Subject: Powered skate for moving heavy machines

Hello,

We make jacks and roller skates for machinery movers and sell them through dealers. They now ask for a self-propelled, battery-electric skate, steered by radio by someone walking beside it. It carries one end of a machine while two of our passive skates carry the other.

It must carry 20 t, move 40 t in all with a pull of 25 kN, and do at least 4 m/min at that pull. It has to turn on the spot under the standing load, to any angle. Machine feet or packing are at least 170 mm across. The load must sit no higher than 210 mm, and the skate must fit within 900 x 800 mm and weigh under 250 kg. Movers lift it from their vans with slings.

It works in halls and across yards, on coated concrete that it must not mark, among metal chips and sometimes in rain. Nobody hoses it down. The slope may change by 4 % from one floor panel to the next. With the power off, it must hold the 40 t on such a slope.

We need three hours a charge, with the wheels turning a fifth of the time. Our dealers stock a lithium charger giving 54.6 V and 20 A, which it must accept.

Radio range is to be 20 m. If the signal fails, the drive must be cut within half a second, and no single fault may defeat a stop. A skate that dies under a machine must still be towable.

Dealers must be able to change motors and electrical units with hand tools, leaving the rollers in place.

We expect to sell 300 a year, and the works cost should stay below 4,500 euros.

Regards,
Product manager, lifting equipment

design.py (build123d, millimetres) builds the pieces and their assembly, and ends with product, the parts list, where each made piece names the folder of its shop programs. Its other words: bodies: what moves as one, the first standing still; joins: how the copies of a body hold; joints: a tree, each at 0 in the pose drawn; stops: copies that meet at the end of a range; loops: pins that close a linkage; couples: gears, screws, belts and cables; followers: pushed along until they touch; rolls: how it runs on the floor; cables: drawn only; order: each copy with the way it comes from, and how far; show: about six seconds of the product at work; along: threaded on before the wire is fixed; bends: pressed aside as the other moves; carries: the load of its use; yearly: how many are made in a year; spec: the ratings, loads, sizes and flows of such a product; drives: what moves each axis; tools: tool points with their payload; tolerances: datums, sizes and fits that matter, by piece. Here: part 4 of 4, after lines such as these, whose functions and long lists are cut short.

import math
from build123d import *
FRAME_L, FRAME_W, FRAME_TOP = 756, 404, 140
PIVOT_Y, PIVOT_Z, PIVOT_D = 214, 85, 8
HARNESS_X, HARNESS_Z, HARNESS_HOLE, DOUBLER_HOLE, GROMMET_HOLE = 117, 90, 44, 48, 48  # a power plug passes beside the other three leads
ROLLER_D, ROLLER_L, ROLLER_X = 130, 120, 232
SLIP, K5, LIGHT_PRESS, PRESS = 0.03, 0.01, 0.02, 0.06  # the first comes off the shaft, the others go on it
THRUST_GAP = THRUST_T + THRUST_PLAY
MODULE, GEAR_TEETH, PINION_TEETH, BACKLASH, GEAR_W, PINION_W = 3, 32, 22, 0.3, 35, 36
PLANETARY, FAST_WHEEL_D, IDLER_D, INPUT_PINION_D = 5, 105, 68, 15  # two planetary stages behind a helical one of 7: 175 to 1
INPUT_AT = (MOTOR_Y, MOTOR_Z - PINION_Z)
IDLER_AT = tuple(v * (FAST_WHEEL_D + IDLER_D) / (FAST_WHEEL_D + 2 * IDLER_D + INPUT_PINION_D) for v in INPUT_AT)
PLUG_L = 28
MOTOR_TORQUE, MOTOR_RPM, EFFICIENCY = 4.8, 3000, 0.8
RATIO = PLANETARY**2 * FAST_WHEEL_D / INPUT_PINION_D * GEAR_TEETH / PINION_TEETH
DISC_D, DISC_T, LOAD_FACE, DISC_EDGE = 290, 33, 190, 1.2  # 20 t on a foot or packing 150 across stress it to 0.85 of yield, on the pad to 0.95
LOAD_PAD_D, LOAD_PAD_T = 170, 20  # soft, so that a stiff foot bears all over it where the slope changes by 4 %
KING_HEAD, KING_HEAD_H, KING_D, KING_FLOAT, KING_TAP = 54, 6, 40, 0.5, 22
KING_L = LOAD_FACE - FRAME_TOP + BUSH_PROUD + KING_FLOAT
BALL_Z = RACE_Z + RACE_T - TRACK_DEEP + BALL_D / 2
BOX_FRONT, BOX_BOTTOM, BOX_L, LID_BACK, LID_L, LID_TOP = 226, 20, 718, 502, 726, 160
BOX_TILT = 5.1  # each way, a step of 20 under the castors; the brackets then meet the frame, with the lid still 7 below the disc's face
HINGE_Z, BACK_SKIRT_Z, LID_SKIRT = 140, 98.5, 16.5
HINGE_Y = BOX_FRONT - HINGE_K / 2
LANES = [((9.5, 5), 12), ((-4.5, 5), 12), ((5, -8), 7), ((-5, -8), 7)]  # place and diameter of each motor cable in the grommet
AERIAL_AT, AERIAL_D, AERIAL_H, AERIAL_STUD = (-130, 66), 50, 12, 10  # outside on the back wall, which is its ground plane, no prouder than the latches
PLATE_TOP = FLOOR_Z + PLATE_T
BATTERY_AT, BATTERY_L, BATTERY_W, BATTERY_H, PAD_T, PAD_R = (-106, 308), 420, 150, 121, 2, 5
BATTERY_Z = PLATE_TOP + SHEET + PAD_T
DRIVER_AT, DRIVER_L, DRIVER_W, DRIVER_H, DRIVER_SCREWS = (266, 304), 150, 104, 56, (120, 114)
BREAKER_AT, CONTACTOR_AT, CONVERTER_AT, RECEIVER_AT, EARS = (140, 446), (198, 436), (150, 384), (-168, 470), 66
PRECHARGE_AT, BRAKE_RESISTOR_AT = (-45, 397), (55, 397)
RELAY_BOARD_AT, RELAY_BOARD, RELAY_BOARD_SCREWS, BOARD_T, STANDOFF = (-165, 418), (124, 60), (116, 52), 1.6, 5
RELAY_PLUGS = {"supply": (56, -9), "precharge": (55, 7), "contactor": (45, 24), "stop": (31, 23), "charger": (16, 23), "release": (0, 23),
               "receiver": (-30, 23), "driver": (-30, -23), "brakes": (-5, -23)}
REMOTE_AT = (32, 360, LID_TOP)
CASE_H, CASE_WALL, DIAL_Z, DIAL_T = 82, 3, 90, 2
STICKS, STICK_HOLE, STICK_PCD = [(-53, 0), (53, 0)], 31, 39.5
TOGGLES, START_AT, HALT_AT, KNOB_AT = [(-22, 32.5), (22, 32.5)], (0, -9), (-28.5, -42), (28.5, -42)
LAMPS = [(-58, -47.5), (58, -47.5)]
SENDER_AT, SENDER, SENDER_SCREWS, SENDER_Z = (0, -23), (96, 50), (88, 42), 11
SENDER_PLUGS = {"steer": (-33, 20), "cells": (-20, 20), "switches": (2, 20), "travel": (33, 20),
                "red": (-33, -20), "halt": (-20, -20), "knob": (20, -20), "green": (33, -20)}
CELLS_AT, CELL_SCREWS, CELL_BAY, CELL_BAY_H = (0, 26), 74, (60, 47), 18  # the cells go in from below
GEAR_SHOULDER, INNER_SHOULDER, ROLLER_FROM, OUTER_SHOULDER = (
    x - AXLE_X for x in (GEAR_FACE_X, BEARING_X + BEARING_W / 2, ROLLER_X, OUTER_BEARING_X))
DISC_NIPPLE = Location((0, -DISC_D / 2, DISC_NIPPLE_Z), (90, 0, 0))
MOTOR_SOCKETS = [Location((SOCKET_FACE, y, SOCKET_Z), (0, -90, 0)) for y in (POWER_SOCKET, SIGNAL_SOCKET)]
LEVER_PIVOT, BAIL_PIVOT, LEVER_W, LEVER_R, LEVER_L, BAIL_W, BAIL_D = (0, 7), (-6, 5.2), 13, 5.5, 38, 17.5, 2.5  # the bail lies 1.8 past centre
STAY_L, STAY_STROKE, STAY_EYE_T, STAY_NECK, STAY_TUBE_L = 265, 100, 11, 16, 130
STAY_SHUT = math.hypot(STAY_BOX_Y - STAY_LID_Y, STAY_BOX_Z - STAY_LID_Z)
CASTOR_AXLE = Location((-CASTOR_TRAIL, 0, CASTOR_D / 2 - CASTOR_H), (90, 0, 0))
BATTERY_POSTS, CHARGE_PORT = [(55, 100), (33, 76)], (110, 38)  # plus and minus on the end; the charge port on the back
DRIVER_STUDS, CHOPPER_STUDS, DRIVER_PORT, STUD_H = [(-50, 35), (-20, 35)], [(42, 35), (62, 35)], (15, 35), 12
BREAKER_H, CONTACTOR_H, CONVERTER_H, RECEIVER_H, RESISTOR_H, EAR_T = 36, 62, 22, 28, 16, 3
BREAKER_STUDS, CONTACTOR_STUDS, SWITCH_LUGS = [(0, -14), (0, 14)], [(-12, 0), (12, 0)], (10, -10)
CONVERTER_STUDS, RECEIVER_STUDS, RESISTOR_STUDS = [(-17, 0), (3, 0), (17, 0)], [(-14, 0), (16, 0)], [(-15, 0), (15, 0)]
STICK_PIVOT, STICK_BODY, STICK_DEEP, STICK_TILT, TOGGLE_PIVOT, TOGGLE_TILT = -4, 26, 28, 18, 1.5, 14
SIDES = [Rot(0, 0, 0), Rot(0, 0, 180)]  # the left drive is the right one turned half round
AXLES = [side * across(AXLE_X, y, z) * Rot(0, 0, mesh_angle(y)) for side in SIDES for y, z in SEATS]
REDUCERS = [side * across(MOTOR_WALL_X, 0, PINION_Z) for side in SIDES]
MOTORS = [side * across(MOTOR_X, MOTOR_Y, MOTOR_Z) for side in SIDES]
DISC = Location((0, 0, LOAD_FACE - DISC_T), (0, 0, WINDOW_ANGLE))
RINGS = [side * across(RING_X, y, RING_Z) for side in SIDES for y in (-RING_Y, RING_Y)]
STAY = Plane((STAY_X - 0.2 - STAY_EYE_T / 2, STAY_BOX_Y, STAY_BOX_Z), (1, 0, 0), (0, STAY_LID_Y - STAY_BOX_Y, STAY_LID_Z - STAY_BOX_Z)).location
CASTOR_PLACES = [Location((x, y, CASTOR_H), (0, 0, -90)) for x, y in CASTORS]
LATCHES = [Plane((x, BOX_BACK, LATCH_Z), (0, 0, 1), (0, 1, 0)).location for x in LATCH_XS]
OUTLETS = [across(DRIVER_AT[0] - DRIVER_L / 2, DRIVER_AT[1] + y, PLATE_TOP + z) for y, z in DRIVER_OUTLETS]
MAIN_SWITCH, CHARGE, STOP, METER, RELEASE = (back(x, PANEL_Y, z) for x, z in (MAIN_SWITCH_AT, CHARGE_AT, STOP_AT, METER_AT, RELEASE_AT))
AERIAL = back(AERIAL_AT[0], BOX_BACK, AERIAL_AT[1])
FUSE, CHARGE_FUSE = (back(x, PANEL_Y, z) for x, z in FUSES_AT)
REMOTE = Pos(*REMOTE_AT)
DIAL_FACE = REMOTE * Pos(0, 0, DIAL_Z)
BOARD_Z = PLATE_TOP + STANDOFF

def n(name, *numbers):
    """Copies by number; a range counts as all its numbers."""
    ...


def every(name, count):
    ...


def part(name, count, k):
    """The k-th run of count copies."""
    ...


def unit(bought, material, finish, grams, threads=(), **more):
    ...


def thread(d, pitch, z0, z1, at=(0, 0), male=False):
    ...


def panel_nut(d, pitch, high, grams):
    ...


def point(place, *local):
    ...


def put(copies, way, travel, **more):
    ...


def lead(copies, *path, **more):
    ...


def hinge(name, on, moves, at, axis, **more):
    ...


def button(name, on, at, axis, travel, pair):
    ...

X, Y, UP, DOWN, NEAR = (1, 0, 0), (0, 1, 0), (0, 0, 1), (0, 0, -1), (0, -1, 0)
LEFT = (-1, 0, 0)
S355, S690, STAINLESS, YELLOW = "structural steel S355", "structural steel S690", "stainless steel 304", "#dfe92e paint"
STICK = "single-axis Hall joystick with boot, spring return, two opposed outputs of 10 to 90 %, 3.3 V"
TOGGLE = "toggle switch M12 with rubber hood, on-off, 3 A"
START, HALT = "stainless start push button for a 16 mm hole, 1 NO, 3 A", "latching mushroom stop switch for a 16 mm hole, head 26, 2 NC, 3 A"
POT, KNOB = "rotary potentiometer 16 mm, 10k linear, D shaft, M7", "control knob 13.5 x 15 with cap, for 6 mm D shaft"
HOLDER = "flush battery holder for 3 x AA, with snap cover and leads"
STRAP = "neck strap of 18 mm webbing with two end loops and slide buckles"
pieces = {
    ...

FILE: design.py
    "Fuse holder": unit("panel fuse holder M12 with 5 x 20 fuse, 3.15 A, 80 V dc", "PBT-GF30 V0", "black plastic", 6, [thread(12, 1, -10, 0, male=True)]),
    "Battery meter": unit("battery meter 48 V, snap-in, 58 x 26 cut-out", "ABS", "black plastic", 22),
    "Aerial": unit("puck aerial 433 MHz, 50 x 12, bulkhead", "ABS", "black plastic", 25, [thread(6, 0.5, -AERIAL_STUD, 0, male=True)]),
    "Nut M24": panel_nut(24, 1, 5, 9), "Nut M22": panel_nut(22, 1.5, 5, 8), "Nut M16": panel_nut(16, 1, 3, 2.4),
    "Nut M12": panel_nut(12, 1, 2.5, 1.2), "Nut M7": panel_nut(7, 0.75, 2, 0.8), "Nut M6": panel_nut(6, 0.5, 2, 0.5),
    "Cell holder": unit(HOLDER, "ABS", "black plastic", 12),
    "Cell cover": unit(HOLDER, "ABS", "black plastic", 3.2),
    "Stick base": unit(STICK, "PA6", "#2c2c2e plastic", 35),
    "Stick boot": unit(STICK, "rubber", "black rubber", 3),
    "Stick lever": unit(STICK, STAINLESS, "stainless steel", 16),
    "Toggle body": unit(TOGGLE, "brass", "nickel plated", 18, [thread(12, 1, -DIAL_T, 5, male=True)]),
    "Toggle lever": unit(TOGGLE, "brass", "black rubber", 5),
    "Start body": unit(START, STAINLESS, "stainless steel", 13.7, [thread(16, 1, -15, 0, male=True)]),
    "Start button": unit(START, STAINLESS, "stainless steel", 2.3),
    "Halt body": unit(HALT, "PA6", "#c9962c plastic", 10, [thread(16, 1, -10, 0, male=True)]),
    "Halt head": unit(HALT, "PA6", "#c8202c plastic", 6),
    "Speed pot": unit(POT, "zinc steel", "zinc steel", 6.5, [thread(7, 0.75, -DIAL_T, 4, male=True)]),
    "Speed shaft": unit(POT, "aluminium", "aluminium", 1.6),
    "Speed knob": unit(KNOB, "ABS", "black plastic", 1.7),
    "Speed cap": unit(KNOB, "ABS", "#6f9be8 plastic", 0.1),
    "Red lamp": unit("panel indicator lamp 6 mm, LED, 3 V, red", "PC", "#ff4a3c plastic", 2, [thread(6, 0.5, -10, 0, male=True)]),
    "Green lamp": unit("panel indicator lamp 6 mm, LED, 3 V, green", "PC", "#2f8f60 plastic", 2, [thread(6, 0.5, -10, 0, male=True)]),
    "Strap loop": unit(STRAP, "fabric", "black fabric", 1),
    "Neck strap": unit(STRAP, "fabric", "black fabric", 14),
}

ROLLERS = {1: "right front roller", 2: "right rear roller", 3: "left rear roller", 4: "left front roller"}
DRIVES = {1: ("right", 1, 1, 2), 2: ("left", -1, 4, 3)}  # side, its way along x, front and rear roller
END_WALLS = ("Right end wall-1", "Left end wall-1")
STICK_NAMES = {1: "steering stick", 2: "travel stick"}
TOGGLE_NAMES = {1: "power toggle", 2: "range toggle"}
DIAL_CONTROLS = [*every("Toggle body", 2), *every("Nut M12", 2), "Start body-1", "Halt body-1", *every("Nut M16", 2), "Speed pot-1", "Nut M7-1",
                 "Red lamp-1", "Green lamp-1", *every("Nut M6", 2), *every("Stick base", 2), *every("Stick boot", 2), *every("Stick screw", 8),
                 *every("Stick nut", 8)]

bodies = {
    "frame": ["Deck-1"],
    **{name: [*(f"{piece}-{k}" for piece in ("Axle", "Roller core", "Tread", "Roller key", "Axle gear", "Bearing spacer", "Axle nut", "Axle bolt")),
              *n("V-ring", k, k + 4), *n("Bearing inner", k, k + 4), *n("Axle circlip", k)] for k, name in ROLLERS.items()},
    "disc": ["Load disc-1", "Load pad-1", "King pin-1", "Race ring-2", "Inner felt-1", "Outer felt-1", "Grease nipple-5", "Retainer-1", "Retainer screw-1"],
    "cage": ["Ball cage-1"],
    **{f"ring {k}": n("Lifting ring", k) for k in range(1, 5)},
    "box": ["Box-1", "Control panel-1", *every("Castor well", 2), *every("Castor plate", 2), *every("Pivot bracket", 2), *every("Clinch nut", 12),
            *END_WALLS, *every("Well top", 2), "Brake resistor-1", "Release socket-1", "Release cap-1", "Nut M16-3",
            "Stay lug-1", "Pivot pin-3", "E-clip-3", "Fuse holder-1", "Charge fuse-1", *n("Nut M12", 3, 4), *every("Strap pad", 2), "Grommet-1",
            *every("Box screw", 12), *every("Bracket backing", 2), *every("Bracket screw", 4), "Socket cap-1", "Precharge resistor-1",
            *every("Hinge box leaf", 3), *every("Latch base", 2), *n("Rivet", range(7, 17)),
            "Mounting plate-1", "Battery tray-1", "Battery pad-1", "Battery-1", "Battery strap-1", "Driver-1", "Breaker-1", "Contactor-1",
            "Converter-1", "Receiver-1", *every("Unit screw", 20), *every("Board spacer", 4), "Relay board-1", *every("Board screw", 4),
            "Stop collar-1", "Stop contacts-1", "Switch collar-1", "Switch contacts-1", *every("Nut M22", 2),
            "Charge socket-1", "Nut M24-1", "Battery meter-1", "Aerial-1", "Nut M6-3", *n("Power plug", 3, 4), *n("Signal plug", 3, 4)],
    "lid": ["Lid-1", *every("Lid stiffener", 2), "Lid seal-1", *every("Bevel seal", 2), *every("Hinge lid leaf", 3), *every("Latch catch", 2),
            *every("Rivet", 6), "Stay lug-2", "Pivot pin-4", "E-clip-4"],
    "stay rod": ["Stay rod-1"], "stay tube": ["Stay tube-1"],
    "remote": ["Remote case-1", "Remote guard-1", "Dial plate-1", *every("Case screw", 12), "Sender board-1", "Cell holder-1", "Cell cover-1",
               *every("Cell", 3), *DIAL_CONTROLS, *every("Strap loop", 2), "Neck strap-1"],
    **{name: n("Stick lever", k) for k, name in STICK_NAMES.items()},
    **{name: n("Toggle lever", k) for k, name in TOGGLE_NAMES.items()},
    "stop button": ["Stop head-1"], "main switch": ["Switch knob-1"], "start button": ["Start button-1"], "halt button": ["Halt head-1"],
    "speed knob": ["Speed shaft-1", "Speed knob-1", "Speed cap-1"],
}

# Welds: MAG fillets on the frame, chamfered and dressed flush beside the reducers; TIG on the stainless box.
# Deck, walls, gussets, ribs and doublers are welded first, as a core 451 long that stands on end in the mill. Each side's seats, thrust faces,
# pilot and dowel holes are then cut in one set-up. The long plates follow, 81 from the nearest seat, and jig bars from the thrust faces set the posts.
LONG_PLATES, DOUBLERS = ("Front plate-1", "Rear plate-1"), ("Front doubler-1", "Rear doubler-1")
joins = [
    *(["Deck-1", plate, "weld"] for plate in (*LONG_PLATES, *DOUBLERS, *every("Bearing wall", 2), *every("Motor wall", 2), *every("Rib", 2),
                                              *every("Short rib", 2), *every("Gusset", 4))),
    *([wall, plate, "weld"] for wall in every("Bearing wall", 2) for plate in LONG_PLATES + DOUBLERS),
    *([wall, plate, "weld"] for wall in every("Motor wall", 2) for plate in DOUBLERS),
    *([doubler, plate, "weld"] for doubler, plate in zip(DOUBLERS, LONG_PLATES)),
    *([f"Gusset-{k}", f"{wall}-{(k + 1) // 2}", "weld"] for k in range(1, 5) for wall in ("Motor wall", "Bearing wall")),
    *([f"Corner post-{k}", "Front plate-1" if k in (1, 4) else "Rear plate-1", "weld"] for k in range(1, 5)),
    ["Stay lug-1", "Well top-2", "weld"], ["Stay lug-2", "Lid-1", "weld"], ["Pivot pin-3", "Stay lug-1", "weld"], ["Pivot pin-4", "Stay lug-2", "weld"],
    *([fitting, "Lid-1", "weld"] for fitting in every("Hinge lid leaf", 3) + every("Latch catch", 2)),
    *([f"Ring clip-{k}", f"End plate-{(k + 1) // 2}", "weld"] for k in range(1, 5)),
    *([f"Dowel-{k}", f"Corner post-{(k + 1) // 2}", "press"] for k in range(1, 9)),
    *([dowel, f"Reducer case-{k}", "press"] for k in DRIVES for dowel in part("Dowel", 2, k + 4)),
    *([f"Tread-{k}", f"Roller core-{k}", "overmould"] for k in ROLLERS),
    *([f"Axle nut-{k}", f"Axle gear-{k}", "press"] for k in ROLLERS),
    *([f"Bearing inner-{k + end}", f"Axle-{k}", "press"] for k in ROLLERS for end in (0, 4)),
    *([f"Bearing outer-{k + end}", f"{wall}-{(k + 1) // 2}", "press"] for k in ROLLERS for end, wall in ((0, "Bearing wall"), (4, "End plate"))),
    *([f"Ring pin-{k}", f"Bearing wall-{(k + 1) // 2}", "press"] for k in ROLLERS),
    *([f"Bore cover-{k}", f"Bearing wall-{k}", "press"] for k in DRIVES),
    *([f"V-ring-{k + end}", f"Roller core-{k}", "press"] for k in ROLLERS for end in (0, 4)),
    *([f"Clinch nut-{k}", f"Bracket backing-{(k + 1) // 2}" if k < 5 else f"Well top-{(k - 1) // 4}", "press"] for k in range(1, 13)),
    # the plugs latch in their sockets
    *([f"{kind} plug-{k}", f"Motor case-{k}" if k < 3 else "Driver-1", "press"] for kind in ("Power", "Signal") for k in range(1, 5)),
    *([loop, "Remote guard-1", "tie"] for loop in every("Strap loop", 2)),
    ["King bush-1", "Deck-1", "press"], ["King pin-1", "Load disc-1", "press"], ["Cable bush-1", "Rear plate-1", "snap"],
    ["Control panel-1", "Box-1", "weld"], ["Battery meter-1", "Control panel-1", "snap"], ["Speed knob-1", "Speed shaft-1", "press"],
    ["Stop contacts-1", "Stop collar-1", "snap"], ["Switch contacts-1", "Switch collar-1", "snap"],
    ["Grommet-1", "Box-1", "press"], ["Release cap-1", "Release socket-1", "press"],
    ["Inner felt-1", "Load disc-1", "glue"], ["Outer felt-1", "Load disc-1", "glue"], ["Load pad-1", "Load disc-1", "glue"],
    ["Battery pad-1", "Battery tray-1", "glue"], *([seal, "Lid-1", "glue"] for seal in ("Lid seal-1", *every("Bevel seal", 2))),
    *([pad, "Battery strap-1", "glue"] for pad in every("Strap pad", 2)),
    # The screws of axles, reducers, motors, brakes and the disc's retainer are set with threadlocker; only their threads are listed
]

LATCH_OPEN, LID_OPEN = 120, 103
joints = [
    *(hinge(name, "frame", name, point(AXLES[k - 1], 0, 0, ROLLER_FROM + ROLLER_L / 2), X) for k, name in ROLLERS.items()),
    hinge("disc", "frame", "disc", (0, 0, BALL_Z), UP), hinge("cage", "frame", "cage", (0, 0, BALL_Z), UP),
    # the box follows the floor on its castors; it drops in a dip, and when the skate hangs on its rings
    hinge("box", "frame", "box", (0, PIVOT_Y, PIVOT_Z), X, range=[-BOX_TILT, BOX_TILT], holds_by="load"),
    hinge("lid", "box", "lid", (0, HINGE_Y, HINGE_Z), X, range=[0, LID_OPEN], holds_by=["Stay rod-1", "Stay tube-1"],
          after={"right latch": LATCH_OPEN, "left latch": LATCH_OPEN}),
    hinge("stay foot", "box", "stay rod", point(STAY, 0, 0, 0), X),
    {"name": "stay", "type": "slide", "on": "stay rod", "moves": "stay tube", "at": point(STAY, 0, 0, STAY_SHUT),
     "axis": point(Rot(*STAY.orientation), 0, 0, 1), "range": [round(STAY_L - STAY_SHUT + end, 1) for end in (-STAY_STROKE, 0)]},
    *(hinge(f"ring {k}", "frame", f"ring {k}", point(RINGS[k - 1], 0, 0, 0), (0, -1 if k < 3 else 1, 0), slack=True) for k in range(1, 5)),
    {"name": "remote", "type": "slide", "on": "lid", "moves": "remote", "at": list(REMOTE_AT), "axis": list(UP), "range": [0, 600], "loose": True},
    *(hinge(name, "remote", name, point(DIAL_FACE, *STICKS[k - 1], STICK_PIVOT), Y if k == 1 else LEFT, range=[-STICK_TILT, STICK_TILT],
            holds_by=[f"Stick lever-{k}", f"Stick base-{k}"]) for k, name in STICK_NAMES.items()),
    *(hinge(name, "remote", name, point(DIAL_FACE, *TOGGLES[k - 1], TOGGLE_PIVOT), X, range=[-TOGGLE_TILT, TOGGLE_TILT],
            holds_by=[f"Toggle lever-{k}", f"Toggle body-{k}"]) for k, name in TOGGLE_NAMES.items()),
    button("stop button", "box", point(STOP, 0, 0, 0), NEAR, 5, ["Stop head-1", "Stop collar-1"]),
    button("start button", "remote", point(DIAL_FACE, *START_AT, 0), DOWN, 2, ["Start button-1", "Start body-1"]),
    button("halt button", "remote", point(DIAL_FACE, *HALT_AT, 0), DOWN, 5, ["Halt head-1", "Halt body-1"]),
    hinge("main switch", "box", "main switch", point(MAIN_SWITCH, 0, 0, 0), Y, range=[0, 90], holds_by=["Switch knob-1", "Switch collar-1"]),
    hinge("speed knob", "remote", "speed knob", point(DIAL_FACE, *KNOB_AT, 0), UP, range=[-150, 150], holds_by=["Speed shaft-1", "Speed pot-1"]),
]
couples, drives, followers = [], [], []
ROLLER_RPM = MOTOR_RPM / RATIO

for k, (side, way, first, second) in DRIVES.items():
    latch = 3 - k
    bodies |= {f"{side} pinion": [f"Pinion-{k}", f"Reducer output-{k}", f"Circlip-{k}"],
               **{f"{side} {name}": n(f"Reducer {name}", k) for name in ("slow shaft", "fast shaft", "idler")},
               f"{side} rotor": [f"Motor rotor-{k}", f"Reducer input-{k}", f"Brake disc-{k}"],
               f"{side} castor": n("Castor fork", k), f"{side} castor wheel": n("Castor wheel", k),
               f"{side} latch": n("Latch lever", latch), f"{side} bail": n("Latch bail", latch)}
    joins += [[f"Rib-{k}", f"Motor wall-{k}", "weld"], [f"Short rib-{k}", f"Motor wall-{k}", "weld"], [f"Box arm-{k}", "Rear plate-1", "weld"],
              [f"Castor well-{k}", "Box-1", "weld"], [f"Well top-{k}", f"Castor well-{k}", "weld"], [END_WALLS[k - 1], "Box-1", "weld"],
              [f"Bracket backing-{k}", "Box-1", "weld"], [f"Bracket backing-{k}", END_WALLS[k - 1], "weld"]]
    joints += [
        *(hinge(f"{side} {name}", "frame", f"{side} {name}", point(REDUCERS[k - 1], *axis, 0), X)
          for name, axis in (("pinion", (0, 0)), ("slow shaft", (0, 0)), ("fast shaft", (0, 0)), ("idler", IDLER_AT), ("rotor", INPUT_AT))),
        hinge(f"{side} castor", "box", f"{side} castor", point(CASTOR_PLACES[k - 1], 0, 0, -6), UP),
        hinge(f"{side} castor wheel", f"{side} castor", f"{side} castor wheel", point(CASTOR_PLACES[k - 1] * CASTOR_AXLE, 0, 0, 0), X),
        hinge(f"{side} latch", "box", f"{side} latch", point(LATCHES[latch - 1], LEVER_PIVOT[0], 0, LEVER_PIVOT[1]), X, range=[0, LATCH_OPEN],
              holds_by=[f"Latch lever-{latch}", f"Latch base-{latch}"]),
        hinge(f"{side} bail", f"{side} latch", f"{side} bail", point(LATCHES[latch - 1], BAIL_PIVOT[0], 0, BAIL_PIVOT[1]), LEFT, range=[-10, 160]),
    ]
    bail_track = [f"Latch catch-{latch}", "Lid-1", "Box-1"]
    # a finger, not a spring, keeps the bail on its catch
    followers.append({"joint": f"{side} bail", "between": [f"Latch bail-{latch}", *bail_track], "toward": -1})
    couples += [
        {"follows": f"{side} pinion", "drive": ROLLERS[first], "ratio": -GEAR_TEETH / PINION_TEETH, "between": [f"Pinion-{k}", f"Axle gear-{first}"]},
        {"follows": ROLLERS[second], "drive": f"{side} pinion", "ratio": -PINION_TEETH / GEAR_TEETH, "between": [f"Axle gear-{second}", f"Pinion-{k}"]},
        *({"follows": f"{side} {follows}", "drive": f"{side} {drive}", "ratio": ratio, "between": [f"Reducer {a}-{k}", f"Reducer {b}-{k}"], "unit": True}
          for ratio, follows, drive, a, b in ((PLANETARY, "slow shaft", "pinion", "slow shaft", "output"),
                                              (PLANETARY, "fast shaft", "slow shaft", "fast shaft", "slow shaft"),
                                              (-FAST_WHEEL_D / IDLER_D, "idler", "fast shaft", "idler", "fast shaft"),
                                              (-IDLER_D / INPUT_PINION_D, "rotor", "idler", "input", "idler"))),
    ]
    drives.append({"joint": ROLLERS[first], "by": [f"Motor stator-{k}", f"Motor rotor-{k}"], "rated": round(MOTOR_TORQUE * RATIO * EFFICIENCY),
                   "peak": round(2 * MOTOR_TORQUE * RATIO * EFFICIENCY), "speed": 6 * ROLLER_RPM, "brake": True})

# ---- Order of assembly ----
LID_UP = {copy: [0, 0, 200] for copy in bodies["lid"] if copy != "E-clip-4"}
order = [{"put": ["Deck-1"]}]
for k, (side, way, _, _) in DRIVES.items():
    out = (way, 0, 0)
    order += [
        {"group": f"{side} gear bay", "steps": [
            {"put": [f"Motor wall-{k}"]}, put(part("Gusset", 2, k), out, 20), put([f"Bearing wall-{k}"], out, 20)]},
        put([f"@{side} gear bay"], DOWN, 140),
    ]
order += [
    put(every("Rib", 2) + every("Short rib", 2), DOWN, 140),
    put(["Front doubler-1"], NEAR, 40), put(["Rear doubler-1"], Y, 40),
    put(n("Grease plug", 13, 16), NEAR, 20), put(n("Grease plug", 14, 15), Y, 20),
    put(["Front plate-1"], NEAR, 40), put(["Rear plate-1"], Y, 40), put(every("Corner post", 4), UP, 130), put(every("Box arm", 2), Y, 30),
    put(["King bush-1"], UP, 30), put(["Cable bush-1"], Y, 30),
]
for k, (side, way, _, _) in DRIVES.items():
    out, inward = (way, 0, 0), (-way, 0, 0)
    order += [
        {"group": f"{side} reducer", "steps": [
            {"put": [f"Reducer {name}-{k}" for name in ("case", "output", "slow shaft", "fast shaft", "idler", "input")]},
            put(part("Dowel", 2, k + 4), out, 20), put([f"Pinion-{k}"], out, 50), put([f"Circlip-{k}"], out, 10),
            put([f"Brake body-{k}", f"Brake armature-{k}", f"Brake disc-{k}"], out, 40), put(part("Brake screw", 3, k), out, 60)]},
        lead([f"@{side} reducer"], (-62 * way, 0, 0), (0, 0, -150)),
        lead(part("Reducer screw", 4, k)[::2], (31 * way, 0, 0), (0, 0, -60)),
        *(lead([f"Reducer screw-{4 * k - 2 + 2 * j}"], (31 * way, 0, 0), (0, (2 * j - 1) * 12 * way, 0), (0, 0, -140)) for j in (0, 1)),
        put(part("Grease plug", 6, k), out, 20), put([f"Bore cover-{k}"], out, 20), put(part("Angled nipple", 2, k), out, 20),
        put(part("Ring pin", 2, k), out, 40), put(part("Dowel", 4, k), out, 30),
    ]
for k, (side, way, _, _) in DRIVES.items():
    order += [
        lead([f"Motor case-{k}", f"Motor stator-{k}", f"Hall board-{k}", f"Motor rotor-{k}"], (-25 * way, 0, 0), (0, 0, -150)),
        # the screw in the corner is driven from the far roller bay, on extensions joined through the access holes
        lead(part("Motor screw", 4, k)[1::2], (-145 * way, 0, 0), (0, 0, -140)), lead(part("Motor screw", 4, k)[::2], (-22 * way, 0, 0), (0, 0, -60)),
    ]
for k, name in ROLLERS.items():
    way, y = (1 if k < 3 else -1), (-1 if k in (1, 4) else 1)
    out, inward = (way, 0, 0), (-way, 0, 0)
    radial = [round(b - a, 3) for a, b in zip(point(AXLES[k - 1], 0, 0, 0), point(AXLES[k - 1], 1, 0, 0))]
    order += [
        {"group": f"{name} wheel", "steps": [{"put": [f"Roller core-{k}"]}, put([f"Tread-{k}"], out, 130)]},
        {"group": name, "steps": [
            {"put": [f"Axle-{k}"]}, put([f"Roller key-{k}"], radial, 20), put([f"@{name} wheel"], inward, 210),
            put([f"V-ring-{k}"], inward, 80), put([f"Thrust ring-{k + 4}"], inward, 80), put([f"Bearing inner-{k}", f"Bearing outer-{k}"], inward, 80),
            put([f"Bearing spacer-{k}"], inward, 80), put([f"V-ring-{k + 4}"], out, 30)]},
        {"group": f"{name} gear", "steps": [{"put": [f"Axle gear-{k}"]}, put([f"Axle nut-{k}"], inward, 20)]},
        lead([f"Thrust ring-{k}"], (-THRUST_GAP * way, 0, 0), (0, 0, -110)), lead([f"@{name} gear"], (0, 8 * y, -1.3), (0, 0, -120)),
        put([f"@{name}"], out, 240), put([f"Axle bolt-{k}"], out, 220),  # the thrust ring pushes the bearing's outer ring into its seat
    ]
for k, (side, way, _, _) in DRIVES.items():
    out, inward = (way, 0, 0), (-way, 0, 0)
    order += [
        put([f"End plate-{k}"], out, 40),
        put(part("End bolt", 6, k), out, 60), put(part("End washer", 6, k), inward, 25), put(part("End nut", 6, k), inward, 25),
        # A sleeve presses both rings of each outer bearing at once, up to lip and shoulder. The bolted plate backs the outer ring; the bearing
        # wall backs the axle, through collar, roller core and thrust ring. No force passes a bearing's rollers.
        *(put([f"Bearing inner-{j}", f"Bearing outer-{j}"], out, 40) for j in (2 * k + 3, 2 * k + 4)),
        put(part("Axle circlip", 2, k), out, 10),
        put(part("Bearing cap", 2, k), out, 10), put(part("Cap screw", 6, k), out, 20), put(part("Grease nipple", 2, k), out, 10),
        # the clips are welded before the seats are bored, and bearings and caps go in under the swung-up rings
        put(part("Lifting ring", 2, k), out, 30), put(part("Ring clip", 2, k), out, 30),
    ]
order += [
    put(["Race ring-1", "Ball cage-1", "Race ring-2"], UP, 20),
    {"group": "disc", "steps": [
        {"put": ["Load disc-1"]}, put(["King pin-1"], UP, 60), put(["Load pad-1"], UP, 30), put(["Inner felt-1", "Outer felt-1"], DOWN, 40),
        put(["Grease nipple-5"], point(Rot(*(DISC * DISC_NIPPLE).orientation), 0, 0, 1), 10)]},
    put(["@disc"], UP, 60), put(["Retainer-1"], DOWN, 140), put(["Retainer screw-1"], DOWN, 140),
    {"group": "electrics", "steps": [
        {"put": ["Mounting plate-1"]},
        put(["Driver-1", "Breaker-1", "Contactor-1", "Converter-1", "Receiver-1", "Precharge resistor-1", "Brake resistor-1"], UP, 20),
        put(every("Unit screw", 16), UP, 80), put(every("Board spacer", 4), UP, 20), put(["Relay board-1"], UP, 40),
        put(every("Board screw", 4), UP, 40), put(n("Power plug", 3, 4) + n("Signal plug", 3, 4), LEFT, 20)]},
    {"group": "lid", "steps": [
        {"put": ["Lid-1"]}, put(["Stay lug-2"], DOWN, 30), put(["Pivot pin-4"], X, 20),
        put(every("Latch catch", 2), Y, 15), put(every("Hinge box leaf", 3) + every("Hinge lid leaf", 3), NEAR, 15),
        put(every("Lid stiffener", 2), DOWN, 30), put(every("Rivet", 6), UP, 15), put(["Lid seal-1"], DOWN, 70), put(every("Bevel seal", 2), DOWN, 70)]},
    *({"group": f"well {k}", "steps": [{"put": [f"Castor well-{k}"]}, put([f"Well top-{k}"], UP, 10)]} for k in DRIVES),
    {"group": "box", "steps": [
        {"put": ["Box-1"]}, put([END_WALLS[0]], X, 20), put([END_WALLS[1]], LEFT, 20), *(lead([f"@well {k}"], (0, -10, 2), (0, 0, 160)) for k in DRIVES),
        put(["Control panel-1"], UP, 160), put(["Stay lug-1"], UP, 100),
        put(["Pivot pin-3"], X, 20), *(lead([f"Bracket backing-{k}"], (0, 15, 0), (-20 * way, 0, 0), (0, 0, 140)) for k, (_, way, *_) in DRIVES.items()),
        put(every("Clinch nut", 4), Y, 15), put(n("Clinch nut", range(5, 13)), UP, 15),
        put(every("Latch base", 2) + every("Latch lever", 2) + every("Latch bail", 2), Y, 20),
        put(n("Rivet", range(13, 17)), Y, 20, aside={copy: [0, 0, 45] for copy in every("Latch lever", 2) + every("Latch bail", 2)}),  # levers up
        put(every("Castor plate", 2) + every("Castor fork", 2) + every("Castor wheel", 2), DOWN, 80), put(every("Box screw", 8), DOWN, 70),
        put(every("Pivot bracket", 2), NEAR, 20), put(every("Bracket screw", 4), NEAR, 20), put(["Grommet-1"], NEAR, 15),
        put(["Stop collar-1", "Stop head-1"], Y, 60), put(["Switch collar-1", "Switch knob-1"], Y, 60),
        put(["Charge socket-1", "Socket cap-1"], Y, 60), put(["Battery meter-1", "Fuse holder-1", "Charge fuse-1"], Y, 60),
        put(["Release socket-1", "Release cap-1"], Y, 60),
        put([*every("Nut M22", 2), "Nut M24-1", "Nut M16-3", *n("Nut M12", 3, 4)], NEAR, 30),
        lead(["Stop contacts-1", "Switch contacts-1"], (0, -25, 0), (0, 0, 130)),
        put(["@electrics"], UP, 160), put(n("Box screw", range(9, 13)), DOWN, 20), put(["Aerial-1"], Y, 20), put(["Nut M6-3"], NEAR, 20),
        put(["Battery tray-1"], UP, 160), put(["Battery pad-1"], UP, 160), put(["Battery-1"], UP, 160),
        {"group": "strap", "steps": [{"put": ["Battery strap-1"]}, put(every("Strap pad", 2), DOWN, 20)]},
        put(["@strap"], UP, 160), put(n("Unit screw", range(17, 21)), UP, 160),
        put(["@lid"], UP, 50, aside={bail: [0, 12, 0] for bail in every("Latch bail", 2)}), put(n("Rivet", range(7, 13)), NEAR, 15),
        lead(["Stay rod-1", "Stay tube-1"], (-15, 0, 0), (0, -15, 0), (12, 0, 0), (0, 0, 100), (0, 300, 0), aside=LID_UP),
        lead(n("E-clip", 3, 4), (0, 0, 100), (0, 300, 0), aside=LID_UP)]},
    put(["@box"], Y, 40),
    put(["Pivot pin-1"], LEFT, 25), put(["Pivot pin-2"], X, 25), put(every("E-clip", 2), UP, 30),

    put(["Power plug-1", "Signal plug-1"], Y, 12), put(["Power plug-2", "Signal plug-2"], NEAR, 12),
    put(["Belly plate-1"], DOWN, 30), put(every("Belly screw", 6), DOWN, 20),
    {"group": "dial", "steps": [
        {"put": ["Dial plate-1"]},
        put(every("Toggle body", 2) + every("Toggle lever", 2), DOWN, 35), put(every("Nut M12", 2), UP, 30),
        put(["Speed pot-1", "Speed shaft-1"], DOWN, 25), put(["Nut M7-1"], UP, 20), put(["Speed knob-1", "Speed cap-1"], UP, 20),
        put(["Start body-1", "Start button-1"], UP, 30), put(["Halt body-1", "Halt head-1"], UP, 35), put(every("Nut M16", 2), DOWN, 30),
        put(["Red lamp-1", "Green lamp-1"], UP, 20), put(every("Nut M6", 2), DOWN, 20),
        put(every("Stick base", 2) + every("Stick boot", 2) + every("Stick lever", 2), UP, 35), put(every("Stick screw", 8), UP, 50),
        put(every("Stick nut", 8), DOWN, 35)]},
    {"group": "remote", "steps": [
        {"put": ["Remote case-1"]}, put(["Sender board-1"], UP, 80), put(["Cell holder-1", "Cell cover-1"], UP, 90),
        put(n("Case screw", range(7, 13)), UP, 80), *(put([cell], DOWN, 20, aside={"Cell cover-1": [0, 0, -40]}) for cell in every("Cell", 3)),
        put(["Remote guard-1"], UP, 20), put(every("Case screw", 4), UP, 70), put(["@dial"], UP, 100), put(n("Case screw", 5, 6), UP, 60),
        {"put": [*every("Strap loop", 2), "Neck strap-1"], "in_place": "tied"}]},
    put(["@remote"], UP, 100),
]

# ---- Cables ----
# 48 V, 160 A (both motors at peak draw 147): battery (protection board inside) > breaker > main switch > contactor > driver; minus straight
#   to the driver; 25 mm2. Each driver channel (80 A) feeds its motor by a three-core power cable, and reads its Hall sensors by an eight-core
#   signal cable. The driver's chopper, enabled or not, holds the bus to 58 V on the brake resistor (176 A): a stop from 6000 rpm puts 140 J into it.
# 48 V, 20 A: charging socket > panel fuse (25 A) > the battery's charge port.
# 48 V, 2 A: main switch > panel fuse (3.15 A) > converter and meter, and > both stop relays > precharge resistor (0.5 A) > the driver's capacitors.
# 24 V, 3 A: converter > relay board (fuse) > receiver, the driver's logic, and two stop channels. Each of these runs through one contact of
#   the stop button, one of the receiver and a force-guided relay that holds itself; both return through the charging socket's interlock.
#   The contacts of the two relays lie in series, so either alone cuts precharge, contactor coil (0.25 A), enable input and brakes.
#   Only a fresh press of the remote's start button closes them again, and only if both have dropped. The driver closes the contactor once charged.
#   Enable input and brakes also need the receiver's run contact, which opens 0.3 s after both sticks are at rest. The receiver's two speed
#   signals (0.5 to 4.5 V) pass over the relay board to the driver's port; a broken wire reads 0 V, and the driver trips.
#   The brakes (0.8 A each) hang on a relay of the board that the driver switches; their pairs leave the signal cables at the driver's plugs.
# 24 V, 1.6 A from outside: release socket > fuse > break contact of that relay > brakes. This needs no battery, driver or radio; the hold-to-run
#   button is at the far end of the outside lead, clear of the load.
# 4.5 V, 0.15 A: the remote's cells > self-resetting fuse > power toggle > sender board (3.3 V): sticks (two tracks each), knob, toggles, buttons, lamps.
#   The halt button has stop telegrams sent for 0.1 s, and then shuts the 3.3 V off.
def run(body, *rows, place=Pos()):
    """Points of a cable on one body: x, y, z and its heading there."""
    turn = Rot(*place.orientation)
    return [[body, point(place, x, y, z), point(turn, *Vector(heading).normalized())] for x, y, z, heading in rows]


def cable(d, colour, *runs):
    return {"d": d, "finish": f"{colour} rubber", "through": sum(runs, [])}


def route(body, d, *corners):
    """Points of a cable that runs straight from corner to corner, with bends of three diameters' radius."""
    points = [Vector(*corner) for corner in corners]
    ways = [(b - a).normalized() for a, b in zip(points, points[1:])]
    rows = [(*points[0], ways[0])]
    for corner, before, after in zip(points[1:], ways, ways[1:]):
        reach = 3 * d * math.tan(math.radians(before.get_angle(after) / 2))
        rows += [(*(corner - before * reach), before), (*(corner + after * reach), after)]
    return run(body, *rows, (*points[-1], ways[-1]))


def box_cable(d, colour, *corners):
    return cable(d, colour, route("box", d, *corners))


def over(spot, z):
    return (spot[0], spot[1], z)


def terminal(unit_at, offset, high):
    return (unit_at[0] + offset[0], unit_at[1] + offset[1], PLATE_TOP + high + STUD_H)


def down_to(plug, z, x=0, y=0):
    """The last two corners of a cable that comes down from z to a plug of the relay board."""
    spot = (RELAY_BOARD_AT[0] + RELAY_PLUGS[plug][0] + x, RELAY_BOARD_AT[1] + RELAY_PLUGS[plug][1] + y)
    return over(spot, z), over(spot, BOARD_Z + BOARD_T + 7)


def sender_lead(name, pin, *rows, plug=6, d=2.5, colour="grey"):
    x, y = SENDER_PLUGS[name]
    return cable(d, colour, run("remote", (SENDER_AT[0] + x + pin, SENDER_AT[1] + y, SENDER_Z + BOARD_T + plug, UP), *rows, place=REMOTE))


def motor_cable(outlet, rise_to, socket, *corners):
    """From the driver up to its lane through the grommet and the bush, then by corners under the rear motor to a socket."""
    lane, d = LANES[outlet]
    x, y, z = point(OUTLETS[outlet], 0, 0, -PLUG_L)
    lane_x, lane_z = HARNESS_X + lane[0], HARNESS_Z + lane[1]
    return cable(d, "black", route("box", d, (x, y, z), (lane_x, y, z), (lane_x, rise_to, lane_z), (lane_x, BOX_FRONT, lane_z)),
                 route("frame", d, (lane_x, FRAME_W / 2, lane_z), (lane_x, corners[0], lane_z), *corners[1:], point(socket, 0, 0, -PLUG_L)))


PLUS, MINUS = ((BATTERY_AT[0] + BATTERY_L / 2 + 10, BATTERY_AT[1] + y, BATTERY_Z + z) for y, z in BATTERY_POSTS)
BREAKER_OUT, BREAKER_IN = (terminal(BREAKER_AT, p, BREAKER_H) for p in BREAKER_STUDS)
SWITCH_IN, SWITCH_OUT = (point(MAIN_SWITCH, x, -28, -38) for x in SWITCH_LUGS)
CONTACTOR_IN, CONTACTOR_OUT = (terminal(CONTACTOR_AT, p, CONTACTOR_H) for p in CONTACTOR_STUDS)
DRIVER_MINUS, DRIVER_PLUS, DRIVER_SIGNALS = (terminal(DRIVER_AT, p, DRIVER_H) for p in (*DRIVER_STUDS, DRIVER_PORT))
CONVERTER_OUT, CONVERTER_PLUS, CONVERTER_MINUS = (terminal(CONVERTER_AT, p, CONVERTER_H) for p in CONVERTER_STUDS)
RECEIVER_OUT, RECEIVER_AERIAL = (terminal(RECEIVER_AT, p, RECEIVER_H) for p in RECEIVER_STUDS)
PRECHARGE_IN, PRECHARGE_OUT = (terminal(PRECHARGE_AT, p, RESISTOR_H) for p in RESISTOR_STUDS)
DUMP_IN, DUMP_OUT = (terminal(BRAKE_RESISTOR_AT, p, RESISTOR_H) for p in RESISTOR_STUDS)
CHOPPER_PLUS, CHOPPER_MINUS = (terminal(DRIVER_AT, p, DRIVER_H) for p in CHOPPER_STUDS)
CHARGE_PLUS, CHARGE_MINUS = ((BATTERY_AT[0] + CHARGE_PORT[0] + x, BATTERY_AT[1] + BATTERY_W / 2 + 6, BATTERY_Z + CHARGE_PORT[1]) for x in (-3, 3))
BRAKE_TAILS = [point(outlet, 0, 8, -11) for outlet in OUTLETS[2:]]
(FRONT_POWER, FRONT_SIGNAL), (REAR_POWER, REAR_SIGNAL) = ([m * socket for socket in MOTOR_SOCKETS] for m in MOTORS)

cables = [
    box_cable(9, "red", PLUS, (142, 363, 131), over(BREAKER_IN, 131), BREAKER_IN),
    box_cable(9, "red", BREAKER_OUT, over(BREAKER_OUT, 118), over(SWITCH_IN, 118), SWITCH_IN),
    box_cable(9, "red", SWITCH_OUT, over(SWITCH_OUT, 146), over(CONTACTOR_IN, 146), CONTACTOR_IN),
    box_cable(9, "red", CONTACTOR_OUT, over(CONTACTOR_OUT, 135), over(DRIVER_PLUS, 135), DRIVER_PLUS),
    box_cable(9, "black", MINUS, (135, 341, 107), (175, 340, 128), over(DRIVER_MINUS, 128), DRIVER_MINUS),
    box_cable(2.5, "red", point(FUSE, 0, 6, -23), (-48, 439, 90), *down_to("precharge", 90, y=2)),
    box_cable(2.5, "red", PRECHARGE_IN, over(PRECHARGE_IN, 76), *down_to("precharge", 80, y=-2)),
    box_cable(2.5, "red", PRECHARGE_OUT, over(PRECHARGE_OUT, 96), (0, 388, 96), (100, 388, 96), (160, 402, 98), (210, 408, 98), (210, 431, 98)),
    box_cable(4, "black", DUMP_IN, over(DUMP_IN, 144), (70, 391, 144), (130, 391, 144), over(CHOPPER_PLUS, 144), CHOPPER_PLUS),
    box_cable(4, "black", DUMP_OUT, over(DUMP_OUT, 144), (135, 397, 144), over(CHOPPER_MINUS, 144), CHOPPER_MINUS),
    box_cable(4, "black", point(CHARGE, 4, 3, -25), (4, 424, 59), (7, 402, 69), CHARGE_MINUS),
    box_cable(4, "red", point(CHARGE, -3, -4, -25), (-3, 422, 66), (-24, 422, 110), point(CHARGE_FUSE, 0, 0, -26)),
    box_cable(4, "red", point(CHARGE_FUSE, 0, -6, -15), (-24, 447, 132), (1, 403, 132), (1, 403, 69), CHARGE_PLUS),
    box_cable(3, "grey", point(CHARGE, -4, 4, -25), (-4, 409, 58), (-85, 409, 58), (-112, 417, 68), *down_to("charger", 78)),
    box_cable(3, "red", (37, 424, 87), (10, 424, 87), (-10, 441, 92), (-48, 447, 92), point(FUSE, 0, 6, -15)),
    box_cable(3, "red", point(FUSE, 0, 0, -26), (-48, 392, 110), (120, 392, 110), over(CONVERTER_PLUS, 88), CONVERTER_PLUS),
    box_cable(3, "black", (210, 339, 92), (190, 339, 92), over(CONVERTER_MINUS, 88), CONVERTER_MINUS),
    box_cable(3, "red", point(METER, -3, 0, -20), (19, 408, 110), (120, 408, 80), (153, 408, 58), (153, 389, 58)),
    box_cable(3, "black", point(METER, 3, 0, -20), (25, 412, 110), (120, 412, 80), (167, 412, 58), (167, 389, 58)),
    box_cable(4, "grey", CONVERTER_OUT, over(CONVERTER_OUT, 80), (110, 392, 84), (-80, 392, 84), *down_to("supply", 66)),
    box_cable(4, "grey", (173, 420, 45), (120, 411, 35), (-70, 411, 35), (-96, 430, 58), *down_to("contactor", 58)),
    box_cable(5, "grey", point(STOP, -14, -6, -26), (-95, 436, 68), *down_to("stop", 68)),
    box_cable(5, "grey", RECEIVER_OUT, over(RECEIVER_OUT, 86), *down_to("receiver", 86)),
    box_cable(4, "grey", point(RELEASE, 0, 0, -14), (75, 435, 102), (85, 435, 80), (85, 448, 28), (-86, 448, 28), (-86, 448, 84), *down_to("release", 84)),
    *(box_cable(3, "black", tail, over(tail, z), (tail[0], 386, z), (-90, 386, z), *down_to("brakes", z - 40, x=pin))
      for tail, z, pin in zip(BRAKE_TAILS, (116, 112), (-4, 4))),
    box_cable(3, "black", RECEIVER_AERIAL, over(RECEIVER_AERIAL, 90), (AERIAL_AT[0], RECEIVER_AT[1], 90), (AERIAL_AT[0], RECEIVER_AT[1], AERIAL_AT[1]),
              point(AERIAL, 0, 0, -AERIAL_STUD)),
    box_cable(5, "grey", DRIVER_SIGNALS, over(DRIVER_SIGNALS, 116), (250, 392, 116), (-120, 392, 120), *down_to("driver", 100)),
    motor_cable(0, 245, REAR_POWER, 128, (126.5, 84, 18), (36, 84, 18), (36, -9, 18), (9, -9, 86)),
    motor_cable(1, 250, FRONT_POWER, 146, (112.5, 98, 18), (-9, 98, 18), (-9, 36, 18), (-9, -2, 86)),
    motor_cable(2, 238, REAR_SIGNAL, 168, (122, 150, 28), (30, 150, 28), (30, 6, 28), (9, 6, 65)),
    motor_cable(3, 245, FRONT_SIGNAL, 172, (112, 160, 28), (-22, 160, 28), (-22, 20, 28), (-9, -12, 65)),
    *(cable(3, "black", route("frame", 3, *(point(side, *corner) for corner in (
        (110, -128, 40.5), (110, -128, 23), (15, -72, 23), (15, -72, 61), (4, -72, 61))))) for side in SIDES),  # brake leads
    *(sender_lead(name, 0, (x, y, DIAL_Z - STICK_DEEP, UP)) for name, (x, y) in zip(("steer", "travel"), STICKS)),
    *(sender_lead("switches", pin, (x, y, DIAL_Z - 22, UP)) for pin, (x, y) in zip((-4, 4), TOGGLES)),
    *(sender_lead(name, 0, (x, y, DIAL_Z - 14, UP), plug=0) for name, (x, y) in zip(("red", "green"), LAMPS)),
    sender_lead("switches", 0, (*START_AT, DIAL_Z - 24, UP)), sender_lead("halt", 0, (*HALT_AT, DIAL_Z - 28, UP)),
    sender_lead("knob", 0, (*KNOB_AT, DIAL_Z - 10.5, UP)),
    *(sender_lead("cells", pin, (pin - 20, -3, 24, UP), (2 * pin - 22, 6, 33, Y), (3 * pin - 23, 15, CELL_BAY_H, DOWN), d=1.4, colour=colour)
      for pin, colour in ((-1, "red"), (1, "black"))),
]

product = {
    "name": "Radio-controlled electric machinery skate, 20 t",
    "yearly": 300,
    "pieces": pieces, "bodies": bodies, "joins": joins, "joints": joints, "couples": couples, "followers": followers, "drives": drives,
    "loops": [{"between": ["stay tube", "lid"], "at": point(STAY, 0, 0, STAY_SHUT), "axis": list(X)}],
    "stops": [{"joint": "lid", "at": 0, "between": ["Lid seal-1", END_WALLS[0]]}, {"joint": "lid", "at": LID_OPEN, "between": ["Lid-1", "Deck-1"]}],
    "bends": [[f"Stick boot-{k}", f"Stick lever-{k}"] for k in STICK_NAMES],
    "rolls": {"along": list(NEAR), "wheels": [*([name, f"Tread-{k}"] for k, name in ROLLERS.items()),
                                              *([f"{side} castor wheel", f"Castor wheel-{k}"] for k, (side, *_) in DRIVES.items())]},
    "tools": [{"on": "Load pad-1", "at": [0, 0, LOAD_FACE + LOAD_PAD_T], "payload_kg": 20000}],
    "carries": [{"on": ["Load disc-1"], "newtons": 196000}],  # spread over the disc
    "cables": cables,
    # The king pin is a drive fit in the disc, like ISO 286 H7/s6.
    "tolerances": {"King pin": {"features": [{"at": [(KING_D + PRESS) / 2, 0, KING_L - DISC_T / 2], "size": "h6"}]},
                   "Load disc": {"features": [{"at": [KING_D / 2, 0, DISC_T / 2], "size": "H7"}]}},
    "order": order,
    "show": [{"move": {"travel stick": 15}, "seconds": 0.3}, {"move": {"roll": 200}, "seconds": 2.6},
             {"move": {"travel stick": 0, "steering stick": 15, "disc": 180, "cage": 90}, "seconds": 1.4},
             {"move": {"steering stick": 0, "travel stick": -15}, "seconds": 0.3}, {"move": {"roll": 0}, "seconds": 2.6}],
    "spec": {"grams": 220000,
             "size": [806, 718, None], "volts": 48, "watts": 3000},
}
